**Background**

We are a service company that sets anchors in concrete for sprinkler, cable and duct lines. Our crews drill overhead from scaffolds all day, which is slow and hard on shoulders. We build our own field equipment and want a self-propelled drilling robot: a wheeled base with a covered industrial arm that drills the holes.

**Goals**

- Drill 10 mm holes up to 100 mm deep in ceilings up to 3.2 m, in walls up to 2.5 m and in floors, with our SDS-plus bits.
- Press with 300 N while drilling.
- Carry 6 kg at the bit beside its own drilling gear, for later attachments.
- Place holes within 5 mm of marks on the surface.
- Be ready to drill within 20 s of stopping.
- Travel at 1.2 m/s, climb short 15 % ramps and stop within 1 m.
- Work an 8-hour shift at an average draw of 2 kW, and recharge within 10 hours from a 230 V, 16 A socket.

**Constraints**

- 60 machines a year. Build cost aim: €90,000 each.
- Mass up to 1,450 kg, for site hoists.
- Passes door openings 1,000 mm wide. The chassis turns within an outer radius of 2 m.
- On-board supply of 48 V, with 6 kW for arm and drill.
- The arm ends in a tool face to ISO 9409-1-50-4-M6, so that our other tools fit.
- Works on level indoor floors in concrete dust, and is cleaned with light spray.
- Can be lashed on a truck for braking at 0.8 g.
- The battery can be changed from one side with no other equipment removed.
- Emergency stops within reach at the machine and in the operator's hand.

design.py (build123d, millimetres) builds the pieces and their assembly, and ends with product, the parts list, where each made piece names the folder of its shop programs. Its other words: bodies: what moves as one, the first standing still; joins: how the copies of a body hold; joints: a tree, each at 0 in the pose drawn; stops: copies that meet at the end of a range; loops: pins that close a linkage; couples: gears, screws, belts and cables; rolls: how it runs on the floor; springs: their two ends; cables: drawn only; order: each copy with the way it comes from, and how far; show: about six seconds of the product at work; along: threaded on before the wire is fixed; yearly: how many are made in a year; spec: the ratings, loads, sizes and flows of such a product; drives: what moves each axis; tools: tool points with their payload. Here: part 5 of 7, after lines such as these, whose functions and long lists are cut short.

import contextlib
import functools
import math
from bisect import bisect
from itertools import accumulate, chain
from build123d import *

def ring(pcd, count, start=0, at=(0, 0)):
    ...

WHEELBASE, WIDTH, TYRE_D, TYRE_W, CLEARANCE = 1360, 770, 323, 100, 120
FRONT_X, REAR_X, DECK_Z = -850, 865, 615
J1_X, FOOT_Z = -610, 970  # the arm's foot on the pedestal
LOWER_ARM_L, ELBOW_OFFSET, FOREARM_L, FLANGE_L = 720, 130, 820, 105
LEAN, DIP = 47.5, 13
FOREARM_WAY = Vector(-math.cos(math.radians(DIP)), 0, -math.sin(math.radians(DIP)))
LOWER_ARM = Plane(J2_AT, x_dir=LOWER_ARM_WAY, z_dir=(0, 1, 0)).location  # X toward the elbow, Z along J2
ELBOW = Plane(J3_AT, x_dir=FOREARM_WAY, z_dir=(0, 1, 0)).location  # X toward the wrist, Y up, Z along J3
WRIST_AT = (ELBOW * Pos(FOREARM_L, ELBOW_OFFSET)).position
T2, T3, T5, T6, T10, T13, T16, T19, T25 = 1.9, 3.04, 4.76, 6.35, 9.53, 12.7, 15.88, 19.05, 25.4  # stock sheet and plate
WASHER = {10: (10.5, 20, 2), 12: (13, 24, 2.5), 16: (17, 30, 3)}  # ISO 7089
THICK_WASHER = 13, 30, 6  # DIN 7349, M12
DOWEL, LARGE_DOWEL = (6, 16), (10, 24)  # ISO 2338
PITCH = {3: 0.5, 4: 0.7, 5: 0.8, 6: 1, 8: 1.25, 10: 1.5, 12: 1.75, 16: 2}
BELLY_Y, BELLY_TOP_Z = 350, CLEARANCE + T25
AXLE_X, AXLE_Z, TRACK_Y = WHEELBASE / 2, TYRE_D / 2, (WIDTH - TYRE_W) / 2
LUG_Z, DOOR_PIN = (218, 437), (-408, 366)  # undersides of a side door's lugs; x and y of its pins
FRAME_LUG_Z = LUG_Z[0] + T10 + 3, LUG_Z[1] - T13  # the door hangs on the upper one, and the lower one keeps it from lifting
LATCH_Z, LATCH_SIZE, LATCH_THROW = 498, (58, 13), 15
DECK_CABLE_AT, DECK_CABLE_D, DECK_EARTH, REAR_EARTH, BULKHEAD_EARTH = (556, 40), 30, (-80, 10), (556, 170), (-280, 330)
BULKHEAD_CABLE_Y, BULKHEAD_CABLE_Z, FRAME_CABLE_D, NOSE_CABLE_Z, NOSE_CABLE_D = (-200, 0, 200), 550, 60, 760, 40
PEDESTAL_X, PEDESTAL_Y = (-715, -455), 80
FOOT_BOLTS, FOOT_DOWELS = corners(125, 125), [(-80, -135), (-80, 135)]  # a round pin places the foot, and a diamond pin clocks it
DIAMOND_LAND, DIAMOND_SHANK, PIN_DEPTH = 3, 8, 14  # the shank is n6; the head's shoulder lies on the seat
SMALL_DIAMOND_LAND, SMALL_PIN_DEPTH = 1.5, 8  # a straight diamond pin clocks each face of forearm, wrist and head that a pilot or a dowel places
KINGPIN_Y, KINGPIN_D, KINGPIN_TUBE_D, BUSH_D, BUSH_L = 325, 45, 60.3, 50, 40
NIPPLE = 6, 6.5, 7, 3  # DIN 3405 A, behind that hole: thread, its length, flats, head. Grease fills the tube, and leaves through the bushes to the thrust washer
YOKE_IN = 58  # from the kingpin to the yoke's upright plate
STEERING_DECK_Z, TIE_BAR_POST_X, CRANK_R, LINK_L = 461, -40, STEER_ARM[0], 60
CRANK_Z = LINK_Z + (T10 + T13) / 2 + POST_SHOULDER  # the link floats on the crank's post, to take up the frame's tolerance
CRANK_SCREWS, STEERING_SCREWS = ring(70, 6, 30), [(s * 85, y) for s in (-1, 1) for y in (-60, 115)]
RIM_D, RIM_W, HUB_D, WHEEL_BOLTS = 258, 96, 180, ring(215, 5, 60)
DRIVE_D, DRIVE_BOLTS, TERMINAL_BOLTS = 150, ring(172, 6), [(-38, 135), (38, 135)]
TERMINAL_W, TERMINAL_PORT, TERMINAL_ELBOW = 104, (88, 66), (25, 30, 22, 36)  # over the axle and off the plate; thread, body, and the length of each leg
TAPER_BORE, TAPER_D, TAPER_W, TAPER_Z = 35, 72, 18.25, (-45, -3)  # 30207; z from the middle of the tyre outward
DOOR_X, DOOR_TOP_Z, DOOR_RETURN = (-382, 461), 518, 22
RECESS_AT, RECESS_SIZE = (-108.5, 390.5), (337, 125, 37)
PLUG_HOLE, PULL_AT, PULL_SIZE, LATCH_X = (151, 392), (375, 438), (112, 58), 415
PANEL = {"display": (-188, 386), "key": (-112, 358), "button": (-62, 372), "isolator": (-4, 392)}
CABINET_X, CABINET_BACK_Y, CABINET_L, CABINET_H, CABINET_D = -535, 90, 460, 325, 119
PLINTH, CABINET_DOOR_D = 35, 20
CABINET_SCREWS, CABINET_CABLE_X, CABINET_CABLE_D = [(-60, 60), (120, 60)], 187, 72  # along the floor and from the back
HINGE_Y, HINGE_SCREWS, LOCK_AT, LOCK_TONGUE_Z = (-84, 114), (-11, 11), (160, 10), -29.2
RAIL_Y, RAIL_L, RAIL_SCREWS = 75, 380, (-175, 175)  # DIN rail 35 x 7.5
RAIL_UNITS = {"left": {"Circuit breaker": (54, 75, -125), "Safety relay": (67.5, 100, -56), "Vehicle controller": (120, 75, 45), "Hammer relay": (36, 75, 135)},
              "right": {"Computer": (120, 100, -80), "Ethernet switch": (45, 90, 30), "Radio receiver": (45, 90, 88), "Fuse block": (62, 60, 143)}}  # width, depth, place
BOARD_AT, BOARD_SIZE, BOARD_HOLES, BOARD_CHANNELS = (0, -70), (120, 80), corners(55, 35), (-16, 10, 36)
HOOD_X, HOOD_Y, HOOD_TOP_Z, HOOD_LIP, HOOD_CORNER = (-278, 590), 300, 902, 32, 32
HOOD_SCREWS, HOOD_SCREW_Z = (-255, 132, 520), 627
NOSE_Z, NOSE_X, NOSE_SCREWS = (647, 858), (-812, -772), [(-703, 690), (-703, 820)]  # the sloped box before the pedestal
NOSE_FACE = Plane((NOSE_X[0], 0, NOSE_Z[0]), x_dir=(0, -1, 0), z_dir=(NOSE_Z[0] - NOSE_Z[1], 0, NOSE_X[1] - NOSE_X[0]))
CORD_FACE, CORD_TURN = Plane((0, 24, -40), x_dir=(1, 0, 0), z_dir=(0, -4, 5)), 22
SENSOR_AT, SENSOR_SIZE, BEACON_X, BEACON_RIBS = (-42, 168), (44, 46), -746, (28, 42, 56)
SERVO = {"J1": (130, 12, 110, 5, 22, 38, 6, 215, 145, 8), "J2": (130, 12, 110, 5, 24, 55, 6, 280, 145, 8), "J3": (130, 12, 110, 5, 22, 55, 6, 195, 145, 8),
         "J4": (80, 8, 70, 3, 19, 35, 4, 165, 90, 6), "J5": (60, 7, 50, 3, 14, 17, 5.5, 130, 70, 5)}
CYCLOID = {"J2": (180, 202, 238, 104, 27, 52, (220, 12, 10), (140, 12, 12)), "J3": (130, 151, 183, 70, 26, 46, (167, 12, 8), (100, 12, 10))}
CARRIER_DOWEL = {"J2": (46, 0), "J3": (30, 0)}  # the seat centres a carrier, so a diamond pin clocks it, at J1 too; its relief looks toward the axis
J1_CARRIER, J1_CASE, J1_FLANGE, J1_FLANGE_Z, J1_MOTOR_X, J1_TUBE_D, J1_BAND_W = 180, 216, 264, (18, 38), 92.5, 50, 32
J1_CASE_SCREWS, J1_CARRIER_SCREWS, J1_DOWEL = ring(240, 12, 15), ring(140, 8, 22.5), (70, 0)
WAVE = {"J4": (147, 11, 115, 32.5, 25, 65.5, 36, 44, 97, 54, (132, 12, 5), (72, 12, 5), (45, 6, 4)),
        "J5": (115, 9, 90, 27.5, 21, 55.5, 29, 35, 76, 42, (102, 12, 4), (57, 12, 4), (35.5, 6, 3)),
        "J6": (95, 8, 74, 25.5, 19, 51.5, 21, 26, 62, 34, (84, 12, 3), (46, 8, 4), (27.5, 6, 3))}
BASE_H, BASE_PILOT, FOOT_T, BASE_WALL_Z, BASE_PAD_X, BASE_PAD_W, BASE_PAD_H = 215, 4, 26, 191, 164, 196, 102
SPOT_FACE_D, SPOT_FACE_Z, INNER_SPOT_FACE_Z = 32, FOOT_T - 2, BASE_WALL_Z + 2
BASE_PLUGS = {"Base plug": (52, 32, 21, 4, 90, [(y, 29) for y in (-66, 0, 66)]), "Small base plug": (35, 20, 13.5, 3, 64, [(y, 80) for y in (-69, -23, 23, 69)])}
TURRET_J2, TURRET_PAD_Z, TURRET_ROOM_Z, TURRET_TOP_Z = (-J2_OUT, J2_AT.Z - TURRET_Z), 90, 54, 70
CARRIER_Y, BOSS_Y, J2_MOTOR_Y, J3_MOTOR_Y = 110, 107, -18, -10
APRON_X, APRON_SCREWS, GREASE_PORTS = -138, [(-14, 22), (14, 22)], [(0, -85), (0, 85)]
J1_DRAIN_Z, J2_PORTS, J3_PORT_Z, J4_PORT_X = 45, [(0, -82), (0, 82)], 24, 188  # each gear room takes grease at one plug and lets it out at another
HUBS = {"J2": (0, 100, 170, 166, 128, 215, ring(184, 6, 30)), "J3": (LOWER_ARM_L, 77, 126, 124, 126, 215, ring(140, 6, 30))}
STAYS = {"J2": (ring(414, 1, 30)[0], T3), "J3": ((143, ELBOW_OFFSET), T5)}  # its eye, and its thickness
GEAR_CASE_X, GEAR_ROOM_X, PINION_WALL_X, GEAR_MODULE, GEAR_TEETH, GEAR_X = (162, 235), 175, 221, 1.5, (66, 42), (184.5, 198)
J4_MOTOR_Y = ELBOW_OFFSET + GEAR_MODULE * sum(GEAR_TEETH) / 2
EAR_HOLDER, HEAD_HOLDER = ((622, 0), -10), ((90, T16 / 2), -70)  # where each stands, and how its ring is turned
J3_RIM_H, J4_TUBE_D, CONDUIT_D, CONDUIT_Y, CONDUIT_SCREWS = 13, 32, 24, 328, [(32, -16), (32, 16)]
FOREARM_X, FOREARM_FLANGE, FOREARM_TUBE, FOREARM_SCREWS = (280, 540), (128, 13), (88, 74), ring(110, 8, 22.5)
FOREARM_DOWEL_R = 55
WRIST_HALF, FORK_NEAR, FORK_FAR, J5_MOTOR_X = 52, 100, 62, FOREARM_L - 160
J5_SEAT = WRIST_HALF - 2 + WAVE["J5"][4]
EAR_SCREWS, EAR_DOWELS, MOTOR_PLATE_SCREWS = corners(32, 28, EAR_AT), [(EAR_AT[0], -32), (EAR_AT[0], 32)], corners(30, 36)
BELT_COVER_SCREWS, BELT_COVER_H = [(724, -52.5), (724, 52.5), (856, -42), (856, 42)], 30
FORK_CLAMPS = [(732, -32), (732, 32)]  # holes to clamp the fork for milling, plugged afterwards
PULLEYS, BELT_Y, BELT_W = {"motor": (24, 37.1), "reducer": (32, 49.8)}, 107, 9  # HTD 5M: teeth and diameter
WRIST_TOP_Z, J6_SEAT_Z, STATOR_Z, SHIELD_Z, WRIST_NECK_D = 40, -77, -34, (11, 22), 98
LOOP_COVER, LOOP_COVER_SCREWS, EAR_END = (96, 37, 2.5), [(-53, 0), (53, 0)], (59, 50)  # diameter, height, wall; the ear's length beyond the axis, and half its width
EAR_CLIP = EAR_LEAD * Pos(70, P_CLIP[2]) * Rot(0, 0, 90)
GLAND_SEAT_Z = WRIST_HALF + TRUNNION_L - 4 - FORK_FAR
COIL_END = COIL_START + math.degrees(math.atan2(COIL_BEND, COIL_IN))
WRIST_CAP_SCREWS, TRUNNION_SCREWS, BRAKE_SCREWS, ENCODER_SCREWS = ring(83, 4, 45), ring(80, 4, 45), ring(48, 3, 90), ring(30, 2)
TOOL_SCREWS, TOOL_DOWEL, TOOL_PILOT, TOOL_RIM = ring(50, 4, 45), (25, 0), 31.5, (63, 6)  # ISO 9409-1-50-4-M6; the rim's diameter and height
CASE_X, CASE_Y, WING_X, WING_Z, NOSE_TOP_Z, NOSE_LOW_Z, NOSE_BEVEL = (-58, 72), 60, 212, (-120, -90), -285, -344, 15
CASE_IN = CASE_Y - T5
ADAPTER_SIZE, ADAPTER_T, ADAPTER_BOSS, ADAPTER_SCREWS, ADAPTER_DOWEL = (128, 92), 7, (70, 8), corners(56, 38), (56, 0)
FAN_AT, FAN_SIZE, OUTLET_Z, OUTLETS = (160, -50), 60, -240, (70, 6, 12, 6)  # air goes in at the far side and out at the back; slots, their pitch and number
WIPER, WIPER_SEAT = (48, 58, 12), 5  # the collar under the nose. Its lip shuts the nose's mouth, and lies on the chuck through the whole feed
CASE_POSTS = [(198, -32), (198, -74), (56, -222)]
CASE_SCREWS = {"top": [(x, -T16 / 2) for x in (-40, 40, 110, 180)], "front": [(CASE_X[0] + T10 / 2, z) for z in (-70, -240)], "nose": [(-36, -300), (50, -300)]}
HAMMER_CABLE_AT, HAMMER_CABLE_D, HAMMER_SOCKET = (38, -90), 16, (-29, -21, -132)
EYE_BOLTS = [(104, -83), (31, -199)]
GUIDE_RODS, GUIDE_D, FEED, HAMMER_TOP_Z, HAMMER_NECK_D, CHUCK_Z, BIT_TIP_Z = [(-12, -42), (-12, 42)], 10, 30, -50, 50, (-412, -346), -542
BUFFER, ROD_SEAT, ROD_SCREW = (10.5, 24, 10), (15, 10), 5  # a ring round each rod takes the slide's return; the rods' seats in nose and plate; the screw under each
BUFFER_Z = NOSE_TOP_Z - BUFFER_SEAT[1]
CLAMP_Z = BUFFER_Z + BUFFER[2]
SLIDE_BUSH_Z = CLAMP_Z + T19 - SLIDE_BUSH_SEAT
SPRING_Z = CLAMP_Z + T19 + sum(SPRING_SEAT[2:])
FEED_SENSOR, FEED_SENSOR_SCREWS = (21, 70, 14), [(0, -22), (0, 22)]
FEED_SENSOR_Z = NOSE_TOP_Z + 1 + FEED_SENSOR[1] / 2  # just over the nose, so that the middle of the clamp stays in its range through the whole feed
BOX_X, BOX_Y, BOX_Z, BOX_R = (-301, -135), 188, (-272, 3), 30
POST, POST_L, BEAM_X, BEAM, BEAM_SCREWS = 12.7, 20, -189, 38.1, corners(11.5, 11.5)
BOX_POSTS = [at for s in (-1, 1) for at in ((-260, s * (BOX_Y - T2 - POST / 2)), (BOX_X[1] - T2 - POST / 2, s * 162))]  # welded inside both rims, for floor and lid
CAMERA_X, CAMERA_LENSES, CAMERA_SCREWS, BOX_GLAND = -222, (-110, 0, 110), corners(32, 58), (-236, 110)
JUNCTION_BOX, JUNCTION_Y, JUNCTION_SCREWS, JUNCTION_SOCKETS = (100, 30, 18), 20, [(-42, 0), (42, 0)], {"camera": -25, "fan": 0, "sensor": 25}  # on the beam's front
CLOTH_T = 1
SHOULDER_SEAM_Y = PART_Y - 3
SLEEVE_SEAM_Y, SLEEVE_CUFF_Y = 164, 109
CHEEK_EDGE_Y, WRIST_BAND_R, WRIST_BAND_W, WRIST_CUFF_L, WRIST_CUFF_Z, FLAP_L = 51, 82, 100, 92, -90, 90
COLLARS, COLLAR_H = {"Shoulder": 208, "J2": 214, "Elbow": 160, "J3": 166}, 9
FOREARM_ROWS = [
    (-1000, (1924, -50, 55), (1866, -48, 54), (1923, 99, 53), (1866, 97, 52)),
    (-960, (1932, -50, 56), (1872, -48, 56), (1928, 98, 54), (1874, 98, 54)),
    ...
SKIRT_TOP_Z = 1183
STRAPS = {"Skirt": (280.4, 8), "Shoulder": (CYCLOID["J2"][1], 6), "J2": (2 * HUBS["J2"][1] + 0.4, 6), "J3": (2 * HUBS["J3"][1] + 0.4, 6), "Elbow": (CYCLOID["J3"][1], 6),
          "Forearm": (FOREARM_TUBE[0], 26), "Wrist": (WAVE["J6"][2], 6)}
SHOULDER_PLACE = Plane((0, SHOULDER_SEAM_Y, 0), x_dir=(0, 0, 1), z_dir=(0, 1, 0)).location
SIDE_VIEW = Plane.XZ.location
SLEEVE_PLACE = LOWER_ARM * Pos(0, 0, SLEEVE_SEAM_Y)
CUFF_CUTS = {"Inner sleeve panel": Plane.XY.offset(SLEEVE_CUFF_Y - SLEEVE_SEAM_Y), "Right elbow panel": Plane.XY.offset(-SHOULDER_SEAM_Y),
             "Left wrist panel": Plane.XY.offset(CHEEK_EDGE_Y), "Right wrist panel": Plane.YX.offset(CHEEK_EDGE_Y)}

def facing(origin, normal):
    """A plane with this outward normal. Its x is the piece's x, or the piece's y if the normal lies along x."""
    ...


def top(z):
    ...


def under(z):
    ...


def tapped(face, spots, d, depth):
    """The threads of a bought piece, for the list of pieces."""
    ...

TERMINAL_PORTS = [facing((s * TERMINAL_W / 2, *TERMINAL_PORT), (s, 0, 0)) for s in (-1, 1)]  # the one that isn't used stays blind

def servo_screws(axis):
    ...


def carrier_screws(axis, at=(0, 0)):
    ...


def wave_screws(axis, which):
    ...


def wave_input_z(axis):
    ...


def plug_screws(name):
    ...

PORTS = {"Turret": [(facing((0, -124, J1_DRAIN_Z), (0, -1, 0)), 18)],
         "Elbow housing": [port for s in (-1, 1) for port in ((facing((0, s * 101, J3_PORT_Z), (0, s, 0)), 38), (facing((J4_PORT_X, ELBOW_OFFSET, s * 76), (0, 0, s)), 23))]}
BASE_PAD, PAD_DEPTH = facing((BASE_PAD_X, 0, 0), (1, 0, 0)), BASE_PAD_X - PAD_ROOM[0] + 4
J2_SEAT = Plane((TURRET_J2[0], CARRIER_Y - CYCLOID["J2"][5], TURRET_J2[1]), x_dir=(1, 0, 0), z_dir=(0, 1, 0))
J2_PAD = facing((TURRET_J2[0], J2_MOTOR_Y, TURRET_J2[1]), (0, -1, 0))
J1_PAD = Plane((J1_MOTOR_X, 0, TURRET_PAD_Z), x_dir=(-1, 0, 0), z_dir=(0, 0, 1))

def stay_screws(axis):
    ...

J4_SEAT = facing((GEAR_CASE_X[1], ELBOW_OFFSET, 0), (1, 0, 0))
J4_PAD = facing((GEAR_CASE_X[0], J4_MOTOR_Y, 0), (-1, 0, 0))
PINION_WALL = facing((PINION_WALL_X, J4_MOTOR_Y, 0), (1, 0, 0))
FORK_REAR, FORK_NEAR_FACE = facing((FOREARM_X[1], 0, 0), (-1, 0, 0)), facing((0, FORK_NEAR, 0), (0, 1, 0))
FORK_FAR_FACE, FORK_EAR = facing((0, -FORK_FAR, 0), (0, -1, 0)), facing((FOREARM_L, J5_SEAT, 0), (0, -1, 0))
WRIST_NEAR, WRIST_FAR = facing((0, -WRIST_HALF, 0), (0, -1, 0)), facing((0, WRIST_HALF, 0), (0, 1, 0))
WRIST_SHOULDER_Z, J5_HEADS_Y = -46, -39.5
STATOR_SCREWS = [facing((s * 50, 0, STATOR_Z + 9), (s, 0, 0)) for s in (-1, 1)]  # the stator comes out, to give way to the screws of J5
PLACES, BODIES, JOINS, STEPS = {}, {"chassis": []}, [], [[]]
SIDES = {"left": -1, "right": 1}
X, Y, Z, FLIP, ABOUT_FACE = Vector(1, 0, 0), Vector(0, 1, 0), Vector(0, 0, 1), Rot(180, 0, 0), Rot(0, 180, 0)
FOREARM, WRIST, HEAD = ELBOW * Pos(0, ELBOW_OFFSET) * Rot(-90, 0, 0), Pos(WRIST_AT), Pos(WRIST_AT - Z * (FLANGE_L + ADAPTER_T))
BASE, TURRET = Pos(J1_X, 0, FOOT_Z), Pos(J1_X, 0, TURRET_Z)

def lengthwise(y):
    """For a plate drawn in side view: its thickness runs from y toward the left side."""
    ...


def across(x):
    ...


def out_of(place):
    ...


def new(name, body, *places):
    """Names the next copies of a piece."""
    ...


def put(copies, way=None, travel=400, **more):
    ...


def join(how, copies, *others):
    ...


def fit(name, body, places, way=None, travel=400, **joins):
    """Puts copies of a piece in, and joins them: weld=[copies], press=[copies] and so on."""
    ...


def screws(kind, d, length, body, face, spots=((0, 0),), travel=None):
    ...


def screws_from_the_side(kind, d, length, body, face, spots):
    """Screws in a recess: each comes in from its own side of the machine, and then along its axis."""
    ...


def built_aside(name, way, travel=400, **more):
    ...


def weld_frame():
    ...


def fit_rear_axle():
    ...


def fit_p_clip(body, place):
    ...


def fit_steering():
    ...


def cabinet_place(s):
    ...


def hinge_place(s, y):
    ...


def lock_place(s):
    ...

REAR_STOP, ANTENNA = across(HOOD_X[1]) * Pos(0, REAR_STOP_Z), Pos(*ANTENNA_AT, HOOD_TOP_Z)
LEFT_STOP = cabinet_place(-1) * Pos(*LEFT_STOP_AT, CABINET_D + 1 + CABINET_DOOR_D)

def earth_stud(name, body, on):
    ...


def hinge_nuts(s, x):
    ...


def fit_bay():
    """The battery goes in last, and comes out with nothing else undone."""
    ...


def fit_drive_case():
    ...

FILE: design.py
def fit_electrics():
    fit("Deck grommet", "chassis", Pos(*DECK_CABLE_AT, DECK_Z), Z, press=["Deck-1"])
    fit("Frame grommet", "chassis", Pos(J1_X, 0, DECK_Z), Z, 500, press=["Deck-1"])
    fit("Pedestal grommet", "chassis", across(PEDESTAL_X[0]) * Pos(0, NOSE_CABLE_Z) * FLIP, -X, press=["Pedestal end-1"])
    fit("Pedestal grommet", "chassis", across(PEDESTAL_X[1]) * Pos(0, NOSE_CABLE_Z), X, press=["Pedestal end-2"])
    fit_bay()
    fit_drive_case()
    with built_aside("front box", -X):
        box = fit("Front box", "chassis", NOSE_FACE.location)
        fit("Range sensor", "chassis", NOSE_FACE.location * Pos(-SENSOR_AT[0], SENSOR_AT[1]), NOSE_FACE.z_dir, snap=[box])
        fit("Beacon", "chassis", Pos(BEACON_X, 0, NOSE_Z[1]), Z)
        fit("Panel nut M22", "chassis", Pos(BEACON_X, 0, NOSE_Z[1] - T2) * FLIP, -Z)
    for s in SIDES.values():
        screws("Button", 5, 12, "chassis", facing((0, s * (PEDESTAL_Y + T2), 0), (0, s, 0)).location, [(x, -s * z) for x, z in NOSE_SCREWS])
    for side, s in SIDES.items():
        back, door, lock = cabinet_place(s), f"{side} cabinet door", lock_place(s)
        with built_aside(f"{side} cabinet", -X, 700):
            cabinet = fit("Cabinet", "chassis", back)
            fit("Lock keeper", "chassis", back * Pos(CABINET_L / 2 - T2, LOCK_AT[1], CABINET_D + 1 + CABINET_DOOR_D + LOCK_TONGUE_Z + 0.5), Y * s, weld=[cabinet])
            if s < 0:
                earth_stud("cabinet", "chassis", cabinet)
            fit("Clinch nut", "chassis", hinge_nuts(s, -10), -out_of(hinge_place(s, 0)), 30, press=[cabinet])
            fit("Clinch nut", "chassis", [back * Pos(x, RAIL_Y) * FLIP for x in RAIL_SCREWS], Y * -s, press=[cabinet])
            board_holes = [(BOARD_AT[0] + x, BOARD_AT[1] + y) for x, y in BOARD_HOLES]
            fit("Standoff", "chassis", [back * Pos(*p) for p in board_holes], Y * -s, press=[cabinet])
            fit("Brake board", "chassis", back * Pos(*BOARD_AT, 10), Y * s)
            screws("Cap", 3, 6, "chassis", back * Pos(0, 0, 11.6), board_holes, 140)
            rail = fit("DIN rail", "chassis", back * Pos(0, RAIL_Y, T2), Y * s)
            screws("Button", 4, 6, "chassis", back * Pos(0, RAIL_Y, T2 + 1), [(x, 0) for x in RAIL_SCREWS], 140)
        for name, (_, _, x) in RAIL_UNITS[side].items():
            fit(name, "chassis", back * Pos(x, RAIL_Y, T2), Y * s, snap=[rail])
        screws_from_the_side("Button", 6, 12, "chassis", Pos(0, 0, DECK_Z + T2), [(CABINET_X - s * x, s * (CABINET_BACK_Y + z)) for x, z in CABINET_SCREWS])
        grommet = new("Cabinet grommet", "chassis", Pos(CABINET_X + CABINET_CABLE_X, s * (CABINET_BACK_Y + 60), DECK_Z + T2))
        join("press", grommet, cabinet)
        put(grommet, path=[(0, 0, 70), (0, s * 300, 0)])
        with built_aside(door, Y * s, 60):
            face = back * Pos(0, PLINTH / 2, CABINET_D + 1 + CABINET_DOOR_D) * FLIP
            leaf = fit("Left cabinet door" if s < 0 else "Cabinet door", door, face)
            if s < 0:
                earth_stud("cabinet door", door, leaf)
                fit("Stop button", door, LEFT_STOP, Y * s)
                fit("Panel nut M22", door, LEFT_STOP * Pos(0, 0, -T2) * FLIP, Y * -s)
            fit("Clinch nut", door, hinge_nuts(s, 9), -out_of(hinge_place(s, 0)), 30, press=[leaf])
            fit("Cabinet seal", door, face, Y * -s, glue=[leaf])
            put(new("Lock body", door, lock) + new("Lock spindle", f"{side} lock", lock), Y * s)
            fit("Panel nut M22", door, lock * Pos(0, 0, -T2) * FLIP, Y * -s)
            fit("Lock tongue", f"{side} lock", lock * Pos(0, 0, LOCK_TONGUE_Z), Y * -s)
            screws("Button", 5, 8, f"{side} lock", lock * under(LOCK_TONGUE_Z - 3).location)
        STEPS[-1][-1] = {"put": [f"@{door}"], "path": [tuple(X * 14 * s), tuple(Y * 200 * s)]}
        for y in HINGE_Y:
            hinge = hinge_place(s, y)
            put(new("Hinge leaf", "chassis", hinge) + new("Hinge wing", door, hinge), Y * s)
            for body, x in (("chassis", -10), (door, 9)):
                screws("Button", 4, 8, body, hinge * Pos(x, 0, 4), [(0, k) for k in HINGE_SCREWS])
    with built_aside("hood", None, path=[(0, 0, 25), (1200, 0, 0)]):
        hood = fit("Hood", "chassis", Pos(0, 0, HOOD_TOP_Z))
        for s in SIDES.values():
            corner = Pos(HOOD_X[0] + HOOD_CORNER / 2, s * (HOOD_Y - HOOD_CORNER / 2), HOOD_TOP_Z - T2) * Rot(0, 0, -90 - 45 * s)
            fit("Hood corner", "chassis", corner, -Z, weld=[hood])
        earth_stud("hood", "chassis", hood)
        for name, thread, face in (("Stop button", 22, REAR_STOP), ("Antenna", 20, ANTENNA)):
            fit(name, "chassis", face, out_of(face), 80)
            fit(f"Panel nut M{thread}", "chassis", face * Pos(0, 0, -T2) * FLIP, -out_of(face), 80)
    for s in SIDES.values():
        screws("Button", 6, 12, "chassis", facing((0, s * HOOD_Y, 0), (0, s, 0)).location, [(x, -s * HOOD_SCREW_Z) for x in HOOD_SCREWS], 120)


def door_spot(s, x, z):
    """On a side door's outer face, looking out."""
    return lengthwise(s * WIDTH / 2) * Pos(x, z) * (FLIP if s > 0 else Pos())


CORD = door_spot(-1, *PLUG_HOLE) * Pos(0, 0, -T3) * Rot(0, 0, CORD_TURN)


def fit_doors():
    for side, s in SIDES.items():
        body, latch = f"{side} door", door_spot(s, LATCH_X, LATCH_Z)
        fit("Door buffer", "chassis", facing((DOOR_X[1] - 30, s * BELLY_Y, BELLY_TOP_Z - 10), (0, s, 0)).location, Y * s, glue=["Belly plate-1"])
        with built_aside(body, Y * s):
            door = fit(f"{side.title()} door", body, lengthwise(s * WIDTH / 2))
            lugs = [Pos(DOOR_PIN[0], s * DOOR_PIN[1], z) if s < 0 else Pos(DOOR_PIN[0], s * DOOR_PIN[1], z + T10) * FLIP for z in LUG_Z]
            fit("Door lug", body, lugs, Y * -s, weld=[door])
            if s < 0:
                fit("Control recess", body, door_spot(s, *RECESS_AT) * Pos(0, 0, -T3 - RECESS_SIZE[2]), Y, weld=[door])
                fit("Cord bracket", body, CORD, Y, weld=[door])
                earth_stud("door", body, door)
                for name, key, thread in (("Display", "display", 52), ("Isolator", "isolator", 52), ("Key switch", "key", 22), ("Enable button", "button", 22)):
                    face = door_spot(s, *PANEL[key]) * Pos(0, 0, -RECESS_SIZE[2])
                    fit(name, body, face, -Y)
                    fit(f"Panel nut M{thread}", body, face * Pos(0, 0, -T3) * FLIP, Y)
                gland = CORD * CORD_FACE.location
                put([new(name, body, gland)[0] for name in ("Charging cord", "Plug grip", "Charging plug")], out_of(gland))
                fit("Panel nut M20", body, gland * Pos(0, 0, -T3) * FLIP, -out_of(gland))
        STEPS[-1][-1] = {"put": [f"@{body}"], "turn": {"at": (DOOR_PIN[0], s * DOOR_PIN[1], 0), "axis": (0, 0, s), "angle": 30}, "from": (0, s, 0), "travel": 400}
        fit("Shoulder screw", "chassis", Pos(DOOR_PIN[0], s * DOOR_PIN[1], FRAME_LUG_Z[0]) * FLIP, -Z)
        fit("Shoulder screw", "chassis", Pos(DOOR_PIN[0], s * DOOR_PIN[1], LUG_Z[1]), Z)
        case = new("Latch case", body, latch)
        join("snap", case, door)
        put(case + new("Latch bolt", f"{side} latch", latch), path=[(0, -s * 5, 0), (PULL_AT[0] - LATCH_X - 13, 0, 0), (0, 0, PULL_AT[1] - LATCH_Z), (0, s * 200, 0)])  # through the pull's hole
        fit("Door pull", body, door_spot(s, *PULL_AT), Y * s, snap=[door])


MOTORS = {"J1": TURRET * J1_PAD.location * ABOUT_FACE, "J2": TURRET * J2_PAD.location * ABOUT_FACE, "J3": ELBOW * Pos(0, 0, J3_MOTOR_Y),
          "J4": ELBOW * J4_PAD.location * ABOUT_FACE, "J5": FOREARM * facing((J5_MOTOR_X, FORK_NEAR, 0), (0, 1, 0)).location}
J1_REDUCER, J4_REDUCER, J5_REDUCER, J6_REDUCER = BASE * Pos(0, 0, BASE_H - BASE_PILOT), ELBOW * J4_SEAT.location, FOREARM * FORK_EAR.location, WRIST * under(J6_SEAT_Z).location


def servo(axis, link, turn=0):
    return new(f"{axis} motor", link, MOTORS[axis]) + new(f"{axis} encoder", link, MOTORS[axis]) + new(f"{axis} rotor", f"{axis} rotor", MOTORS[axis] * Rot(0, 0, turn))


def screw_servo(axis, link, length):
    screws("Cap", SERVO[axis][9], length, link, MOTORS[axis] * under(-SERVO[axis][1]).location, servo_screws(axis), SERVO[axis][7] + 30)


def retain(axis, z):
    """A washer and a screw in the end of a motor's shaft."""
    fit("Shaft end washer", f"{axis} rotor", MOTORS[axis] * Pos(0, 0, z), out_of(MOTORS[axis]))
    screws("Cap", 5, 12, f"{axis} rotor", MOTORS[axis] * Pos(0, 0, z + 2))


def fit_geared_servo(axis, link):
    with built_aside(f"{axis} motor", -out_of(MOTORS[axis])):
        put(servo(axis, link))
        fit(f"{axis} input gear", f"{axis} rotor", MOTORS[axis], out_of(MOTORS[axis]))
        screws("Cap", 5, 16, f"{axis} rotor", MOTORS[axis] * Pos(0, 0, SERVO[axis][5] + 6), travel=80)
    screw_servo(axis, link, 25)


def carrier_pin(face, at):
    """A diamond pin in the casting under this face. Its head stands in the carrier's hole, and its lands bear round the joint's axis."""
    return face * Pos(*at, -PIN_DEPTH) * Rot(0, 0, 90)


def fit_cycloid(axis, link, case_place, carrier_place, moved):
    _, _, _, _, top_z, seat_z, (pcd, count, screw), _ = CYCLOID[axis]
    (eye, thick), flange, length = STAYS[axis], case_place * Pos(0, 0, -top_z), seat_z - top_z + 15
    carrier = new(f"{axis} reducer carrier", moved, carrier_place)
    put(new(f"{axis} reducer case", link, case_place) + new(f"{axis} reducer seal", link, case_place * Pos(0, 0, -seat_z - 8)) + carrier, Y)
    screws("Cap", screw, length, link, flange, ring(pcd, count, 15)[2:], 80)
    stay = fit(f"{axis} stay", link, flange, Y)
    screws("Cap", screw, length + 5, link, flange * Pos(0, 0, thick), stay_screws(axis), 80)
    fit(f"{axis} stay grommet", link, flange * Pos(*eye, thick), Y, press=[stay])
    fit_geared_servo(axis, link)


def fit_wave(axis, link, place, moved, length, output_place=None):
    put(new(f"{axis} reducer", link, place) + new(f"{axis} reducer output", moved, output_place or place) + new(f"{axis} wave generator", f"{axis} input", place), out_of(place))
    screws("Cap", WAVE[axis][10][2], length, link, place * Pos(0, 0, WAVE[axis][1]), wave_screws(axis, "flange"))


def plug_ports(name, link, place):
    for face, _ in PORTS[name]:
        screws("Set", 8, 10, link, place * face.offset(-2).location)


def fit_shoulder():
    with built_aside("shoulder", Z, 700):
        turret = fit("Turret", "turret", TURRET)
        fit("J1 lip seal", "turret", TURRET * Pos(0, 0, TURRET_ROOM_Z), -Z, press=[turret])
        put(new("J1 reducer case", "turret", J1_REDUCER) + new("J1 reducer seal", "turret", J1_REDUCER * Pos(0, 0, J1_FLANGE_Z[1] + 8))
            + new("J1 reducer carrier", "chassis", J1_REDUCER) + new("J1 centre gear", "J1 centre gear", J1_REDUCER), -Z)
        screws("Cap", 10, 35, "turret", J1_REDUCER * under(J1_FLANGE_Z[0]).location, J1_CASE_SCREWS)
        fit("J1 guard band", "turret", TURRET * Pos(0, 0, -J1_BAND_W), -Z, glue=["J1 reducer case-1"])
        with built_aside("base", -Z):
            base = fit("Arm base", "chassis", BASE)
            fit("Diamond pin", "chassis", carrier_pin(J1_REDUCER, J1_DOWEL), Z, press=[base])
            fit("J1 cable tube", "chassis", BASE * Pos(0, 0, BASE_WALL_Z), -Z, press=[base])
            for name, (_, _, _, screw, _, places) in BASE_PLUGS.items():
                fit(name, "chassis", [BASE * BASE_PAD.location * Pos(*at) for at in places], X)
                screws("Cap", screw, 4 + 2 * screw, "chassis", BASE * BASE_PAD.offset(4).location, plug_screws(name), 90)
        seats = BASE * under(INNER_SPOT_FACE_Z).location
        fit("Thick washer M12", "chassis", [seats * Pos(*at) for at in J1_CARRIER_SCREWS], -Z)
        screws("Cap", 12, 45, "chassis", seats * Pos(0, 0, THICK_WASHER[2]), J1_CARRIER_SCREWS, 260)
        fit_geared_servo("J1", "turret")
        fit_cycloid("J2", "turret", TURRET * J2_SEAT.offset(CYCLOID["J2"][5]).location, LOWER_ARM * Pos(0, 0, CARRIER_Y), "lower arm")
        screws("Set", 8, 10, "turret", TURRET * Pos(0, 0, TURRET_TOP_Z - 4), GREASE_PORTS)
        screws("Set", 8, 10, "turret", TURRET * J2_PAD.offset(-1).location, J2_PORTS)
        plug_ports("Turret", "turret", TURRET)
        fit("Turret apron", "turret", TURRET, -X)
        screws("Cap", 8, 20, "turret", TURRET * facing((APRON_X - T6, 0, 0), (-1, 0, 0)).location, [(y, -z) for y, z in APRON_SCREWS], 200)
    for x, y in FOOT_BOLTS:
        put(new("Washer M16", "chassis", BASE * Pos(x, y, SPOT_FACE_Z)), path=[(0, 0, 10), (0, math.copysign(600, y), 0)])
    screws_from_the_side("Cap", 16, 45, "chassis", BASE * Pos(0, 0, SPOT_FACE_Z + WASHER[16][2]), FOOT_BOLTS)


def swivel_place(hub):
    return LOWER_ARM * Pos(HUBS[hub][0], 0, HUBS[hub][5] + T3)


def screw_hub(hub):
    x, _, _, _, floor_z, cover_z, cover_screws = HUBS[hub]
    screw = CYCLOID[hub][7][2]
    fit(f"Washer M{screw}", "lower arm", [LOWER_ARM * Pos(*at, floor_z) for at in carrier_screws(hub, (x, 0))], Y)
    screws("Cap", screw, {"J2": 40, "J3": 35}[hub], "lower arm", LOWER_ARM * Pos(x, 0, floor_z + WASHER[screw][2]), carrier_screws(hub), 160)
    with built_aside(f"{hub} cover", Y):
        fit(f"{hub} hub cover", "lower arm", LOWER_ARM * Pos(x, 0, cover_z))
        fit("Swivel gland", "lower arm", swivel_place(hub), Y)
        fit("Panel nut M40", "lower arm", swivel_place(hub) * Pos(0, 0, -T3) * FLIP, -Y)
    screws("Button", 5, 12, "lower arm", swivel_place(hub), cover_screws)

ELBOW_SWIVEL = ELBOW * PINION_WALL.location * Pos(CONDUIT_Y - J4_MOTOR_Y, 0, T5)
HOLDERS = {body: face * Pos(*at) * Rot(0, 0, turn) for body, face, (at, turn) in (
    ("forearm", FOREARM * FORK_FAR_FACE.offset(T16).location, EAR_HOLDER), ("head", HEAD * facing((0, CASE_Y, 0), (0, 1, 0)).location, HEAD_HOLDER))}


def fit_elbow():
    with built_aside("lower arm", Y):
        arm = fit("Lower arm", "lower arm", LOWER_ARM)
        fit("Diamond pin", "lower arm", [carrier_pin(LOWER_ARM * Pos(x, 0, CARRIER_Y) * FLIP, CARRIER_DOWEL[hub]) for hub, (x, *_) in HUBS.items()], -Y, press=[arm])
    screw_hub("J2")
    with built_aside("elbow", -Y, 600):
        elbow = fit("Elbow housing", "elbow", ELBOW)
        plug_ports("Elbow housing", "elbow", ELBOW)
        fit_cycloid("J3", "elbow", ELBOW * Pos(0, 0, CARRIER_Y), LOWER_ARM * Pos(LOWER_ARM_L, 0, CARRIER_Y), "lower arm")
        fit("J4 lip seal", "elbow", ELBOW * across(GEAR_ROOM_X - 7) * Pos(ELBOW_OFFSET, 0), FOREARM_WAY, press=[elbow])
        with built_aside("J4 motor", -FOREARM_WAY):
            put(servo("J4", "elbow", 180 / GEAR_TEETH[1]))
            fit("J4 pinion", "J4 rotor", MOTORS["J4"] * Rot(0, 0, 180 / GEAR_TEETH[1]), FOREARM_WAY)
            retain("J4", GEAR_X[1] - GEAR_CASE_X[0])
        screw_servo("J4", "elbow", 20)
        with built_aside("J4 reducer", FOREARM_WAY):
            put(new("J4 reducer", "elbow", J4_REDUCER) + new("J4 reducer output", "forearm", J4_REDUCER) + new("J4 wave generator", "J4 input", J4_REDUCER))
            gear = J4_REDUCER * Pos(0, 0, wave_input_z("J4"))
            fit("J4 gear", "J4 input", gear, -FOREARM_WAY)
            screws("Cap", 4, 16, "J4 input", J4_REDUCER * under(GEAR_X[0] - GEAR_CASE_X[1]).location, wave_screws("J4", "input"))
        screws("Cap", 5, 20, "elbow", J4_REDUCER * Pos(0, 0, WAVE["J4"][1]), wave_screws("J4", "flange"))
        output = J4_REDUCER * Pos(0, 0, WAVE["J4"][4])
        flange = fit("J4 flange", "forearm", output, FOREARM_WAY)
        screws("Cap", 5, 16, "forearm", output * Pos(0, 0, 10.5), wave_screws("J4", "output"))
        fit("J4 cable tube", "forearm", output, FOREARM_WAY, press=[flange])
        fit("Small diamond pin", "forearm", FOREARM * across(FOREARM_X[0] - SMALL_PIN_DEPTH) * Pos(0, FOREARM_DOWEL_R), FOREARM_WAY, press=[flange])
        fit("Conduit bracket", "elbow", ELBOW * PINION_WALL.location * Pos(16, 0), FOREARM_WAY)
        screws("Button", 6, 16, "elbow", ELBOW * PINION_WALL.location * Pos(16, 0, T5), CONDUIT_SCREWS)
        fit("Conduit swivel", "elbow", ELBOW_SWIVEL, FOREARM_WAY)
        fit("Panel nut M32", "elbow", ELBOW_SWIVEL * Pos(0, 0, -T5) * FLIP, -FOREARM_WAY, 80)
    screw_hub("J3")


def fit_wrist():
    near, far = FOREARM * FORK_NEAR_FACE.location, FOREARM * FORK_FAR_FACE.location
    with built_aside("forearm", FOREARM_WAY):
        fork = fit("Wrist fork", "forearm", FOREARM)
        screws("Set", 8, 10, "forearm", near * Pos(0, 0, -1), FORK_CLAMPS)
        fit_wave("J5", "forearm", J5_REDUCER, "wrist", 16, WRIST * facing((0, -J5_SEAT, 0), (0, 1, 0)).location)
        pulley = near * Pos(FOREARM_L, 0, BELT_Y - FORK_NEAR)
        fit("Reducer pulley", "J5 input", pulley, -Y)
        screws("Cap", 3, 16, "J5 input", pulley * Pos(0, 0, J5_SEAT - wave_input_z("J5") - BELT_Y + 12), wave_screws("J5", "input"))
        fit("Wrist body", "wrist", WRIST, Y)
        screws("Cap", 4, 16, "wrist", WRIST * facing((0, J5_HEADS_Y, 0), (0, 1, 0)).location, wave_screws("J5", "output"), 120)
        with built_aside("J6 reducer", -Z):
            put(new("J6 reducer", "wrist", J6_REDUCER) + new("J6 reducer output", "head", J6_REDUCER) + new("J6 wave generator", "J6 rotor", J6_REDUCER))
            shaft = fit("J6 shaft", "J6 rotor", WRIST, Z)
            screws("Cap", 3, 35, "J6 rotor", WRIST * Pos(0, 0, J6_SEAT_Z - wave_input_z("J6") + 31), wave_screws("J6", "input"), 120)
        screws("Cap", 3, 16, "wrist", J6_REDUCER * Pos(0, 0, WAVE["J6"][1]), wave_screws("J6", "flange"))
        stator, rotor = new("J6 stator", "wrist", WRIST * Pos(0, 0, STATOR_Z)), new("J6 rotor", "J6 rotor", WRIST * Pos(0, 0, STATOR_Z - 2))
        join("glue", rotor, shaft)
        put(stator + new("J6 winding", "wrist", *(WRIST * Pos(0, 0, STATOR_Z + z) for z in (-5, 18))) + rotor, Z)
        for face in STATOR_SCREWS:
            screws("Set", 5, 10, "wrist", WRIST * face.offset(-5).location)
        fit_bearing("J6 bearing", WRIST * Pos(0, 0, SHIELD_Z[0]), "J6 rotor", shaft, "wrist", Z)
        fit("J6 wave washer", "wrist", WRIST * Pos(0, 0, SHIELD_Z[0] + 8), Z)
        fit("J6 bearing shield", "wrist", WRIST, Z)
        brake, encoder = WRIST * Pos(0, 0, SHIELD_Z[1]), WRIST * Pos(0, 0, SHIELD_Z[1] + 29)
        put(new("J6 brake", "wrist", brake) + new("J6 brake disc", "J6 rotor", brake), Z)
        screws("Cap", 3, 35, "wrist", encoder, BRAKE_SCREWS)
        put(new("J6 encoder", "wrist", encoder) + new("J6 code disc", "J6 rotor", encoder), Z)
        screws("Button", 3, 16, "wrist", encoder * Pos(0, 0, 11), ENCODER_SCREWS)
        fit("J6 cap", "wrist", WRIST * Pos(0, 0, WRIST_TOP_Z + 5), Z)
        screws("Cap", 4, 16, "wrist", WRIST * Pos(0, 0, WRIST_TOP_Z + 8), WRIST_CAP_SCREWS)
        trunnion = fit("Trunnion", "wrist", WRIST * WRIST_FAR.location, Y)
        screws("Button", 4, 12, "wrist", WRIST * WRIST_FAR.offset(4).location, TRUNNION_SCREWS)
        for name, at in zip(("Dowel", "Small diamond pin"), EAR_DOWELS):
            fit(name, "forearm", far * Pos(*at, -SMALL_PIN_DEPTH), Y, press=[fork])
        fit_bearing("J5 bearing", far * Pos(FOREARM_L, 0), "wrist", trunnion, "forearm", Y)
        fit("J5 wave washer", "forearm", far * Pos(FOREARM_L, 0, 12), Y)
        fit("Fork ear", "forearm", far, Y)
        screws("Cap", 8, 25, "forearm", far * Pos(0, 0, T16 - 8.5), EAR_SCREWS)
        fit("Trunnion gland", "wrist", far * Pos(FOREARM_L, 0, GLAND_SEAT_Z) * Rot(0, 0, COIL_END), Y)
        fit("Tool flange", "head", J6_REDUCER * Pos(0, 0, WAVE["J6"][4]), -Z)
        screws("Cap", 4, 10, "head", HEAD * under(ADAPTER_T + 4.3).location, wave_screws("J6", "output"))
        fit("Small diamond pin", "forearm", FOREARM * across(FOREARM_X[1] + SMALL_PIN_DEPTH) * Pos(0, FOREARM_DOWEL_R) * FLIP, -FOREARM_WAY, press=[fork])
        fit("Forearm", "forearm", FOREARM * across(FOREARM_X[0]), -FOREARM_WAY)
        screws_from_the_side("Cap", 6, 25, "forearm", FOREARM * across(FOREARM_X[1] - FOREARM_FLANGE[1]) * FLIP, FOREARM_SCREWS)
    screws_from_the_side("Cap", 6, 25, "forearm", FOREARM * across(FOREARM_X[0] + FOREARM_FLANGE[1]), FOREARM_SCREWS)
    with built_aside("J5 motor", -Y):  # its cable is drawn out through the motor's hole, and plugged in the open
        put(servo("J5", "forearm"))
        fit("J5 motor plate", "forearm", MOTORS["J5"], -Y)
        screw_servo("J5", "forearm", 12)
        fit("Motor pulley", "J5 rotor", MOTORS["J5"] * Pos(0, 0, BELT_Y - FORK_NEAR), -Y)
        retain("J5", BELT_Y - FORK_NEAR + BELT_W + 1.5)
    screws("Cap", 4, 12, "forearm", MOTORS["J5"] * Pos(0, 0, T5), MOTOR_PLATE_SCREWS)
    put(new("Timing belt", "forearm", near * Pos((J5_MOTOR_X + FOREARM_L) / 2, 0, BELT_Y - FORK_NEAR)), in_place="wound")
    fit("Belt cover", "forearm", near, -Y)
    screws("Cap", 4, 35, "forearm", near * Pos(0, 0, BELT_COVER_H - 3), BELT_COVER_SCREWS)
    fit_p_clip("forearm", far * Pos(0, 0, T16) * EAR_CLIP)
    fit("Loop cover", "forearm", far * Pos(FOREARM_L, 0, T16), Y)
    screws("Button", 4, 12, "forearm", far * Pos(FOREARM_L, 0, T16 + 3), LOOP_COVER_SCREWS)
    fit("Conduit holder", "forearm", HOLDERS["forearm"], Y)


def fit_bearing(name, place, turning, shaft, fixed, way):
    """The inner ring is pressed on its shaft; the outer one slides in its seat."""
    inner = new(f"{name} inner ring", turning, place)
    join("press", inner, shaft)
    put(inner + new(f"{name} outer ring", fixed, place), way)


FEED_SENSOR_PLACE = HEAD * across(CASE_X[0] + T10) * Pos(0, FEED_SENSOR_Z)
JUNCTION_PLACE = HEAD * facing((BEAM_X - BEAM / 2, JUNCTION_Y, -T16 - BEAM / 2), (-1, 0, 0)).location


def fit_eye_bolts(s):
    places = [HEAD * facing((x, s * CASE_Y, z), (0, s, 0)).location * Rot(0, 0, 50) for x, z in EYE_BOLTS]
    fit("Eye bolt", "head", places, Y * s, 60)
    fit("Nut M8", "head", [place * Pos(0, 0, -T5) * FLIP for place in places], Y * -s, 60)


def screw_side(s, d, spots):
    screws("Button", d, 12, "head", HEAD * facing((0, s * CASE_Y, 0), (0, s, 0)).location, [(x, -s * z) for x, z in spots])


def build_hammer_case():
    nose = fit("Head nose", "head", HEAD)
    fit("Neck wiper", "head", HEAD * Pos(0, 0, NOSE_LOW_Z + WIPER_SEAT - WIPER[2]), -Z, press=[nose])
    fit("Guide rod", "head", [HEAD * Pos(x, y, NOSE_TOP_Z - ROD_SEAT[0]) for x, y in GUIDE_RODS], Z)
    screws("Cap", ROD_SCREW, 55, "head", HEAD * under(NOSE_LOW_Z).location, GUIDE_RODS)
    fit("Return buffer", "head", [HEAD * Pos(x, y, BUFFER_Z) for x, y in GUIDE_RODS], Z, glue=[nose])
    with built_aside("slide", Z):
        clamp = fit("Hammer clamp", "slide", HEAD * Pos(0, 0, CLAMP_Z))
        fit("Ball bush", "slide", [HEAD * Pos(x, y, SLIDE_BUSH_Z) for x, y in GUIDE_RODS], Z, press=[clamp])
        fit("Spring seat", "slide", [HEAD * Pos(x, y, CLAMP_Z + T19) for x, y in GUIDE_RODS], Z)
        hammer = new("Rotary hammer", "slide", HEAD)
        join("clamp", hammer, clamp)
        put(hammer + new("Chuck", "chuck", HEAD), Z)
        screws("Cap", 6, 35, "slide", HEAD * facing((40, -20, CLAMP_Z + T19 / 2), (0, -1, 0)).location)
    fit("Feed spring", "head", [HEAD * Pos(x, y, SPRING_Z) for x, y in GUIDE_RODS], Z)
    with built_aside("far side", Y, 120):
        side = fit("Far head side", "head", HEAD * lengthwise(CASE_Y))
        fit("Head back", "head", HEAD, -Y, weld=[side])
        fit("Filter fan", "head", HEAD * facing((FAN_AT[0], CASE_Y, FAN_AT[1]), (0, 1, 0)).location, Y, snap=[side])
        fit_eye_bolts(1)
        with built_aside("head front", -Y):
            front = fit("Head front", "head", HEAD)
            fit("Long grommet", "head", HEAD * across(CASE_X[0]) * Pos(*HAMMER_CABLE_AT) * FLIP, -X, press=[front])
            fit("Feed sensor", "head", FEED_SENSOR_PLACE, X)
            screws("Cap", 4, 16, "head", FEED_SENSOR_PLACE * Pos(0, 0, 7), FEED_SENSOR_SCREWS)
        fit("Head post", "head", [HEAD * lengthwise(CASE_IN) * Pos(*p) for p in CASE_POSTS], -Y)
        screw_side(1, 4, CASE_SCREWS["front"] + CASE_POSTS)
    screw_side(1, 5, CASE_SCREWS["nose"])
    with built_aside("head plate", Z):  # the rods enter it before it meets the springs
        plate = fit("Head plate", "head", HEAD)
        fit("Bump stop", "head", HEAD * Pos(0, 0, -T16), -Z, 60, glue=[plate])
        fit("Small diamond pin", "head", HEAD * Pos(*ADAPTER_DOWEL, ADAPTER_T - DOWEL[1]) * Rot(0, 0, 90), Z, press=[plate])
    screw_side(1, 4, CASE_SCREWS["top"])
    fit("Conduit holder", "head", HOLDERS["head"], Y)
    with built_aside("near side", -Y):
        fit("Head side", "head", HEAD * lengthwise(-CASE_IN))
        fit_eye_bolts(-1)
    screw_side(-1, 4, CASE_SCREWS["top"] + CASE_SCREWS["front"] + CASE_POSTS)
    screw_side(-1, 5, CASE_SCREWS["nose"])


def build_camera_box():
    floor, lid = (HEAD * Pos(0, 0, z) for z in BOX_Z)
    with built_aside("camera box", -Z):
        hood = fit("Camera hood", "head", HEAD)
        back = fit("Camera back", "head", HEAD, Z, weld=[hood])
        for wall, spots in ((hood, BOX_POSTS[::2]), (back, BOX_POSTS[1::2])):
            fit("Camera post", "head", [floor * Pos(*p) for p in spots], -Z, weld=[wall])
            fit("Camera post", "head", [lid * Pos(*p, -POST_L) for p in spots], Z, weld=[wall])
        fit("Short grommet", "head", HEAD * across(BOX_X[1]) * Pos(*HAMMER_CABLE_AT), X, press=[back])
        with built_aside("camera beam", Z):
            fit("Camera beam", "head", HEAD * Pos(BEAM_X, 0, -T16 - BEAM / 2))
            fit("Junction box", "head", JUNCTION_PLACE, -X)
            screws("Cap", 4, 16, "head", JUNCTION_PLACE * Pos(0, 0, 8), JUNCTION_SCREWS)
        for s in SIDES.values():
            screws("Button", 5, 12, "head", HEAD * facing((BEAM_X, s * BOX_Y, -T16 - BEAM / 2), (0, s, 0)).location, BEAM_SCREWS)
    screws("Cap", 8, 30, "head", HEAD, [(BEAM_X, -24), (BEAM_X, 24)])
    with built_aside("camera", -Z):
        fit("Camera floor", "head", floor)
        fit("Camera", "head", floor * Pos(CAMERA_X, 0), Z)
        screws("Button", 5, 12, "head", floor * under(-T6).location, [(CAMERA_X + x, y) for x, y in CAMERA_SCREWS])
    screws("Button", 5, 16, "head", floor * under(-T6).location, BOX_POSTS)
    with built_aside("camera lid", Z):
        fit("Camera lid", "head", lid)
        fit("Conduit gland", "head", lid * Pos(*BOX_GLAND, T3), Z)
        fit("Panel nut M32", "head", lid * Pos(*BOX_GLAND) * FLIP, -Z)
    screws("Button", 5, 12, "head", lid * Pos(0, 0, T3), BOX_POSTS)


def fit_head():
    with built_aside("tool adapter", -Z, 60):  # its pin is pressed in on the bench, so that the reducer's bearing takes none of the force
        adapter = fit("Tool adapter", "head", HEAD)
        fit("Small diamond pin", "head", HEAD * Pos(*TOOL_DOWEL, ADAPTER_T - SMALL_PIN_DEPTH) * Rot(0, 0, 90), Z, press=[adapter])
    screws("Cap", 6, 16, "head", HEAD * under(6.5 - ADAPTER_BOSS[1]).location, TOOL_SCREWS)
    with built_aside("head", None, path=[(0, 0, -30), (-600, 0, 0)]):
        build_hammer_case()
        build_camera_box()
    screws("Cap", 6, 20, "head", HEAD * Pos(0, 0, ADAPTER_T), ADAPTER_SCREWS, 160)
    fit("Drill bit", "chuck", HEAD, -Z, 80, snap=["Chuck-1"])


def fit_jacket():
    def cloth(name, body, place, **joins):
        copies = new(name, body, place)
        for how, others in joins.items():
            join(how, copies, *others)
        return put(copies, in_place="tied")

    def strap(name, body, middle, on):
        return [cloth(f"{name} strap", body, middle * Pos(0, 0, -STRAPS[name][1] / 2), tie=[f"{on}-1"])]

    cuff = cloth("Skirt cuff", "chassis", Pos(J1_X, 0, SKIRT_TOP_Z + CLOTH_T), sew=strap("Skirt", "chassis", Pos(J1_X, 0, SKIRT_TOP_Z - 2), "Arm base"))
    cloth("Right skirt", "chassis", BASE, sew=[cuff, cloth("Left skirt", "chassis", BASE, sew=[cuff])])
    gusset = cloth("Shoulder gusset", "turret", SHOULDER_PLACE, sew=strap("Shoulder", "turret", LOWER_ARM * Pos(0, 0, SHOULDER_SEAM_Y), "J2 reducer case"))
    cloth("Shoulder panel", "turret", SHOULDER_PLACE, sew=[gusset])
    cloth("Waist panel", "turret", SHOULDER_PLACE * Pos(0, 0, CLOTH_T), sew=[gusset])
    cuffs = [cloth(f"{hub} cuff", "lower arm", SLEEVE_PLACE * CUFF_CUTS["Inner sleeve panel"].location, sew=strap(hub, "lower arm", LOWER_ARM * Pos(HUBS[hub][0], 0, BOSS_Y + 3), "Lower arm")) for hub in HUBS]
    cloth("Outer sleeve panel", "lower arm", SLEEVE_PLACE, sew=[cloth("Inner sleeve panel", "lower arm", SLEEVE_PLACE, sew=cuffs)])
    cuff = cloth("Elbow cuff", "elbow", SIDE_VIEW * CUFF_CUTS["Right elbow panel"].location, sew=strap("Elbow", "elbow", ELBOW * Pos(0, 0, SHOULDER_SEAM_Y), "J3 reducer case"))
    cloth("Left elbow panel", "elbow", SIDE_VIEW, sew=[cloth("Right elbow panel", "elbow", SIDE_VIEW, sew=[cuff])])
    for hub, inner, body, below, above in zip(HUBS, ("Shoulder", "Elbow"), ("turret", "elbow"), (gusset, cuff), cuffs):
        axis = LOWER_ARM * Pos(HUBS[hub][0], 0)
        cloth(f"{inner} collar", body, axis * Pos(0, 0, SHOULDER_SEAM_Y + CLOTH_T), sew=[below])
        cloth(f"{hub} collar", "lower arm", axis * Pos(0, 0, SLEEVE_CUFF_Y - CLOTH_T - COLLAR_H), sew=[above])
    neck = FOREARM * across(FOREARM_L - (FOREARM_ROWS[-1][0] - WRIST_AT.X) / math.cos(math.radians(DIP)))
    cuff = cloth("Forearm cuff", "forearm", across(FOREARM_ROWS[-1][0]), sew=strap("Forearm", "forearm", neck, "Forearm"))
    halves = [cloth(f"{side} forearm panel", "forearm", SIDE_VIEW, sew=[cuff]) for side in ("Left", "Right")]
    join("sew", halves[:1], halves[1])
    cuff = cloth("Wrist cuff", "wrist", WRIST * Pos(0, 0, WRIST_CUFF_Z), sew=strap("Wrist", "wrist", WRIST * Pos(0, 0, WRIST_CUFF_Z), "J6 reducer"))
    cloth("Wrist band", "wrist", WRIST * SIDE_VIEW, sew=[cuff])
    for side, half in zip(("Left", "Right"), halves):
        cloth(f"{side} wrist panel", "forearm", SIDE_VIEW, sew=[half])
    x, (high, _, radius) = FOREARM_ROWS[0][:2]
    cloth("Wrist flap", "forearm", Pos(x - CLOTH_T, 0, high + radius) * Rot(0, 90, 0), sew=halves)


for stage in (weld_frame, fit_rear_axle, fit_steering, fit_electrics, fit_doors, fit_shoulder, fit_elbow, fit_wrist, fit_head, fit_jacket):
    stage()


def copies(name, piece):
    return [place * piece for place in PLACES[name]]


# ---------------------------------------------------------------- pieces
RED, DARK_RED, GREEN, WHITE, PALE = "#e23c06 paint", "#a81a08 paint", "#1f8c35 paint", "#e6e1dd paint", "#d3cecb paint"
BLACK, GREY, YELLOW = "#1c1c1c paint", "#5c5e63 paint", "#f0a810 paint"
LASHING, TAPER = "bolt-on lashing ring 3 t, 2 x M16", "wheel bearing, taper rollers, cone 35 and cup 72 (30207)"
WHEEL_DRIVE = "wheel drive: AC motor 32 V 0.87 kW, planetary gearbox 45 to 1, spring-applied brake, encoder"
STEERING = "steering drive: DC motor 48 V 400 W, self-locking worm gearbox 600 to 1, 350 N m at its flange, position sensor"
LOCK, HINGE, LATCH = "quarter-turn cabinet lock 90 x 28, hole 22, with key cylinder and spring detent", "cabinet hinge 40 x 38", "spring slide latch 58 x 13, snap-in"
CORD_SET, HAMMER = "charging cord with gland M20 and plug IEC 60309, 230 V 16 A", "rotary hammer motor unit 220 V 800 W, 2.7 J, 900 rpm, SDS-plus, collar 50, double insulated, with thermal cut-out and keyed socket"
ENTRY_PLATE = "membrane cable entry plate 147 x 58, IP65, with strain relief"
BRAKE, ENCODER = "spring-applied brake 1 N m, 24 V, bore 8, 56 x 29", "batteryless multi-turn absolute kit encoder 38 x 11, 5 V, bore 8"
MOTOR_NAMES = {"J1": "servo motor 220 V 2.6 kW, 8.3 N m, 5000 rpm at most, flange 130, with brake and batteryless multi-turn absolute encoder", "J2": "servo motor 220 V 3 kW, 12.5 N m, 5000 rpm at most, flange 130, with brake and batteryless multi-turn absolute encoder",
               "J3": "servo motor 220 V 1.5 kW, 6 N m, 5000 rpm at most, flange 130, with brake and batteryless multi-turn absolute encoder", "J4": "servo motor 220 V 750 W, 2.4 N m, 6000 rpm at most, flange 80, with brake and batteryless multi-turn absolute encoder",
               "J5": "servo motor 220 V 400 W, 1.3 N m, 6000 rpm at most, flange 60, with brake, batteryless multi-turn absolute encoder, and flying lead with in-line plug", "J6": "frameless servo motor kit 220 V 400 W, stator 70 in a steel sleeve, bore 40, 1.25 N m, 6000 rpm at most"}
REDUCERS = {"J1": "hollow cycloidal reducer, 140 to 1 with centre gear, 980 N m", "J2": "cycloidal reducer, 160 to 1, 1600 N m", "J3": "cycloidal reducer, 120 to 1, 600 N m",
            "J4": "strain wave reducer, hollow unit 32, 80 to 1, 118 N m, bore 36", "J5": "strain wave reducer, hollow unit 25, 100 to 1, high-torque type, 87 N m, bore 29",
            "J6": "strain wave reducer with crossed roller bearing, size 20, 100 to 1, 40 N m"}


def made(material, finish, **more):
    return {"material": material, "finish": finish, **more}


def steel(finish):
    return made("mild steel S235", finish)


def sheet(finish):
    return made("steel DC01", finish)


def cloth():
    return made("fabric", "#f2681c fabric")


def bought(name, grams, finish="steel", material="steel", **more):
    return {"bought": name, "grams": grams, "finish": finish, "material": material, **more}


def thread(male, d, pitch, start, end):
    return {"male": male, "d": d, "pitch": pitch, "from": (0, 0, start), "to": (0, 0, end)}


def fine_thread(face, d, depth):
    return {"male": False, "d": d, "pitch": 1.5, "from": tuple(face.origin), "to": tuple(face.origin - face.z_dir * depth)}


def panel_nut(d):
    return bought(f"panel nut M{d} x 1.5", round(d / 8), "black plastic", "PA6", threads=[thread(False, d, 1.5, 5, 0)])


def bought_grommet(hole, wall):
    return bought(f"push-in rubber grommet for hole {hole}, bore {hole - 4}, wall {wall:.0f}", round(hole * (wall + 7) / 130, 1), "black rubber", "rubber")


def strap(name):
    d, wide = STRAPS[name]
    return bought(f"hook-and-loop strap {wide} wide, {round(math.pi * d + 60, -1):.0f} long", round(d * wide / 350, 1), "#f2681c fabric", "fabric")


def shaft_thread(axis):
    return tapped(top(SERVO[axis][5]), [(0, 0)], 5, 12)


def carrier_threads(axis):
    screw = CYCLOID[axis][7][2]
    return tapped(top(0), carrier_screws(axis), screw, 2 * screw)


def wave_threads(axis, which):
    screw = WAVE[axis][11 if which == "output" else 12][2]
    return tapped(top(WAVE[axis][4]) if which == "output" else under(wave_input_z(axis)), wave_screws(axis, which), screw, 1.5 * screw)


PIECES = {
    "Belly plate": steel(RED),
    "Battery guide": steel(RED),
    "Battery stop": steel(RED),
    "Bulkhead": steel(RED),
    "Axle cheek": steel(RED),
    "Rear plate": steel(RED),
    "Side plate": steel(RED),
    "Hinge lug": steel(RED),
    "Arch return": steel(RED),
    "Steering deck": steel(RED),
    "Deck rib": steel(RED),
    "Front plate": steel(RED),
    "Deck": steel(RED),
    "Hood rail": steel(RED),
    "Pedestal end": steel(RED),
    "Pedestal side": steel(RED),
    "Pedestal top": steel(RED),
    "Kingpin tube": steel(RED),
    "Kingpin bush": bought("wrapped composite bush 45 x 50 x 40", 115, "bronze", "bronze"),
    "Grease nipple": bought("cup grease nipple DIN 3405 A M6, taper thread", 2, "zinc steel", threads=[thread(True, NIPPLE[0], PITCH[NIPPLE[0]], -NIPPLE[1], 0)]),
    "Lashing saddle": bought(LASHING, 400, YELLOW),
    "Lashing ring": bought(LASHING, 490, YELLOW),
    "Stub axle": made("steel C45", "blackened steel", threads=[thread(True, 30, 1.5, TAPER_Z[1] + TAPER_W + 13, TAPER_Z[1] + TAPER_W + 2)]),
    "Rear hub": made("ductile iron", BLACK),
    "Taper bearing cone": bought(TAPER, 215),
    "Taper bearing cup": bought(TAPER, 115),
    "Hub seal": bought("rotary shaft seal 50 x 72 x 8, type A, nbr", 24, "black rubber", "rubber NBR"),
    "Hub nut": bought("self-locking bearing nut M30 x 1.5", 65, threads=[thread(False, 30, 1.5, 10, 0)]),
    "Hub cap": steel(BLACK),
    "Rim": steel(GREY),
    "Wheel disc": steel(GREY),
    "Tyre": made("rubber NR", "#8b8378 rubber"),
    "Tie bar": made("structural steel S355", RED),
    "Tie bar bush": bought("wrapped composite bush 20 x 23 x 10", 8, "bronze", "bronze"),
    "Steering crank": made("structural steel S355", RED),
    "Steering link": made("structural steel S355", RED),
    "Left fender": made("structural steel S355", RED),
    "Right fender": made("structural steel S355", RED),
    "Kingpin": made("steel C45", "steel"),
    "Tie post": made("structural steel S355", RED),
    "Yoke plate": steel(RED),
    "Left motor guard": steel(RED),
    "Right motor guard": steel(RED),
    "Wheel drive": bought(WHEEL_DRIVE, 19500, BLACK, threads=tapped(under(KINGPIN_Y - YOKE_IN - TRACK_Y), DRIVE_BOLTS, 12, 15)),
    "Wheel drive hub": bought(WHEEL_DRIVE, 11500, BLACK, threads=tapped(top(0), WHEEL_BOLTS, 12, 14)),
    "Motor terminal box": bought("terminal box 104 x 100 x 100, IP67, 3 studs M6 and a signal plug", 650, BLACK, "aluminium", threads=[fine_thread(port, TERMINAL_ELBOW[0], 12) for port in TERMINAL_PORTS]),
    "Elbow gland": bought("elbow cable gland M25 x 1.5, 90 degrees, IP68, with grip for cable and sleeve", 30, "black plastic", "PA6", threads=[thread(True, TERMINAL_ELBOW[0], 1.5, -8, 0)]),
    "P-clip": bought("cushioned cable clamp 16 mm, steel band 12 wide with a long tab, M5", 9, "zinc steel"),
    "Thrust washer": made("phosphor bronze", "bronze"),
    "Cap washer": bought("composite thrust washer 46 x 60 x 1.5, PTFE on bronze", 14, "bronze", "bronze"),
    "Cap shim": bought("shim ring DIN 988 45 x 55 x 1.5, chosen from 0.5 to 2", 9),
    "Kingpin cap": made("steel C45", "blackened steel"),
    "Circlip": bought("shaft circlip DIN 471 20 x 1.2, groove 19 x 1.3", 1.5, "blackened steel", "spring steel"),
    "Steering gearmotor": bought(STEERING, 13500, BLACK),
    "Steering output": bought(STEERING, 2500, threads=tapped(under(CRANK_Z + T13 - STEERING_DECK_Z), CRANK_SCREWS, 10, 16)),
    "Battery": bought("lithium iron phosphate battery 48 V, 400 Ah, in a steel case with grips, with management board, thermistors and 250 A fuse", 170000, BLACK),
    "Battery runner": made("acetal (POM)", "black plastic"),
    "Charger": bought("sealed on-board battery charger, IP66, 230 V in, 48 V 60 A out, with a drive-away interlock contact", 12000, BLACK, "aluminium"),
    "Traction controller": bought("dual AC traction controller 48 V, 140 A in, 2 x 120 A out, with brake outputs, a charger inhibit input and a two-channel enable input that starts its stop ramp", 3800, BLACK, "aluminium"),
    "Contactor box": bought("contactor and fuse box 48 V, 250 A, with branch fuses of 160, 160, 25 and 15 A", 2200, "black plastic", "plastic"),
    "Steering driver": bought("DC motor driver 48 V, 20 A, CAN, with a two-channel enable input", 600, BLACK, "aluminium"),
    "Inverter": bought("sine inverter 48 V in, 220 V 6 kW out", 26000, BLACK, "aluminium"),
    "Converter": bought("DC converter 48 V in, 24 V 20 A out", 1400, BLACK, "aluminium"),
    "Arm controller": bought("six-axis motion controller 24 V, EtherCAT", 2400, BLACK, "aluminium"),
    "Large servo drive": bought("servo drive 220 V, 3 kW, 45 A peak, common DC bus, brake chopper, safe stop 1 and safe torque off", 3200, "black plastic", "aluminium"),
    "Small servo drive": bought("servo drive 220 V, 750 W, 15 A peak, common DC bus, safe stop 1 and safe torque off", 1400, "black plastic", "aluminium"),
    "Braking resistor": bought("braking resistor 30 ohm, 300 W, 4 kW for 2 s, with thermal switch", 750, "aluminium", "aluminium"),
    "Drive case": sheet(BLACK),
    "Drive case lid": sheet(BLACK),
    "Lid seal": bought("self-adhesive strip 12 x 4.5, EPDM sponge, as a frame 764 x 565", 22, "black rubber", "rubber EPDM"),
    "Case fan": bought("filter fan 24 V 5.5 W, IP54, snap-in for an opening of 177, 105 m3/h through its mat", 700, "black plastic", "plastic"),
    "Exit filter": bought("exit filter with mat, IP54, snap-in for an opening of 177", 250, "black plastic", "plastic"),
    "Deck entry plate": bought(ENTRY_PLATE + ", pierced for 17 cables", 70, "black plastic", "plastic"),
    "Front entry plate": bought(ENTRY_PLATE + ", pierced for 7 cables", 70, "black plastic", "plastic"),
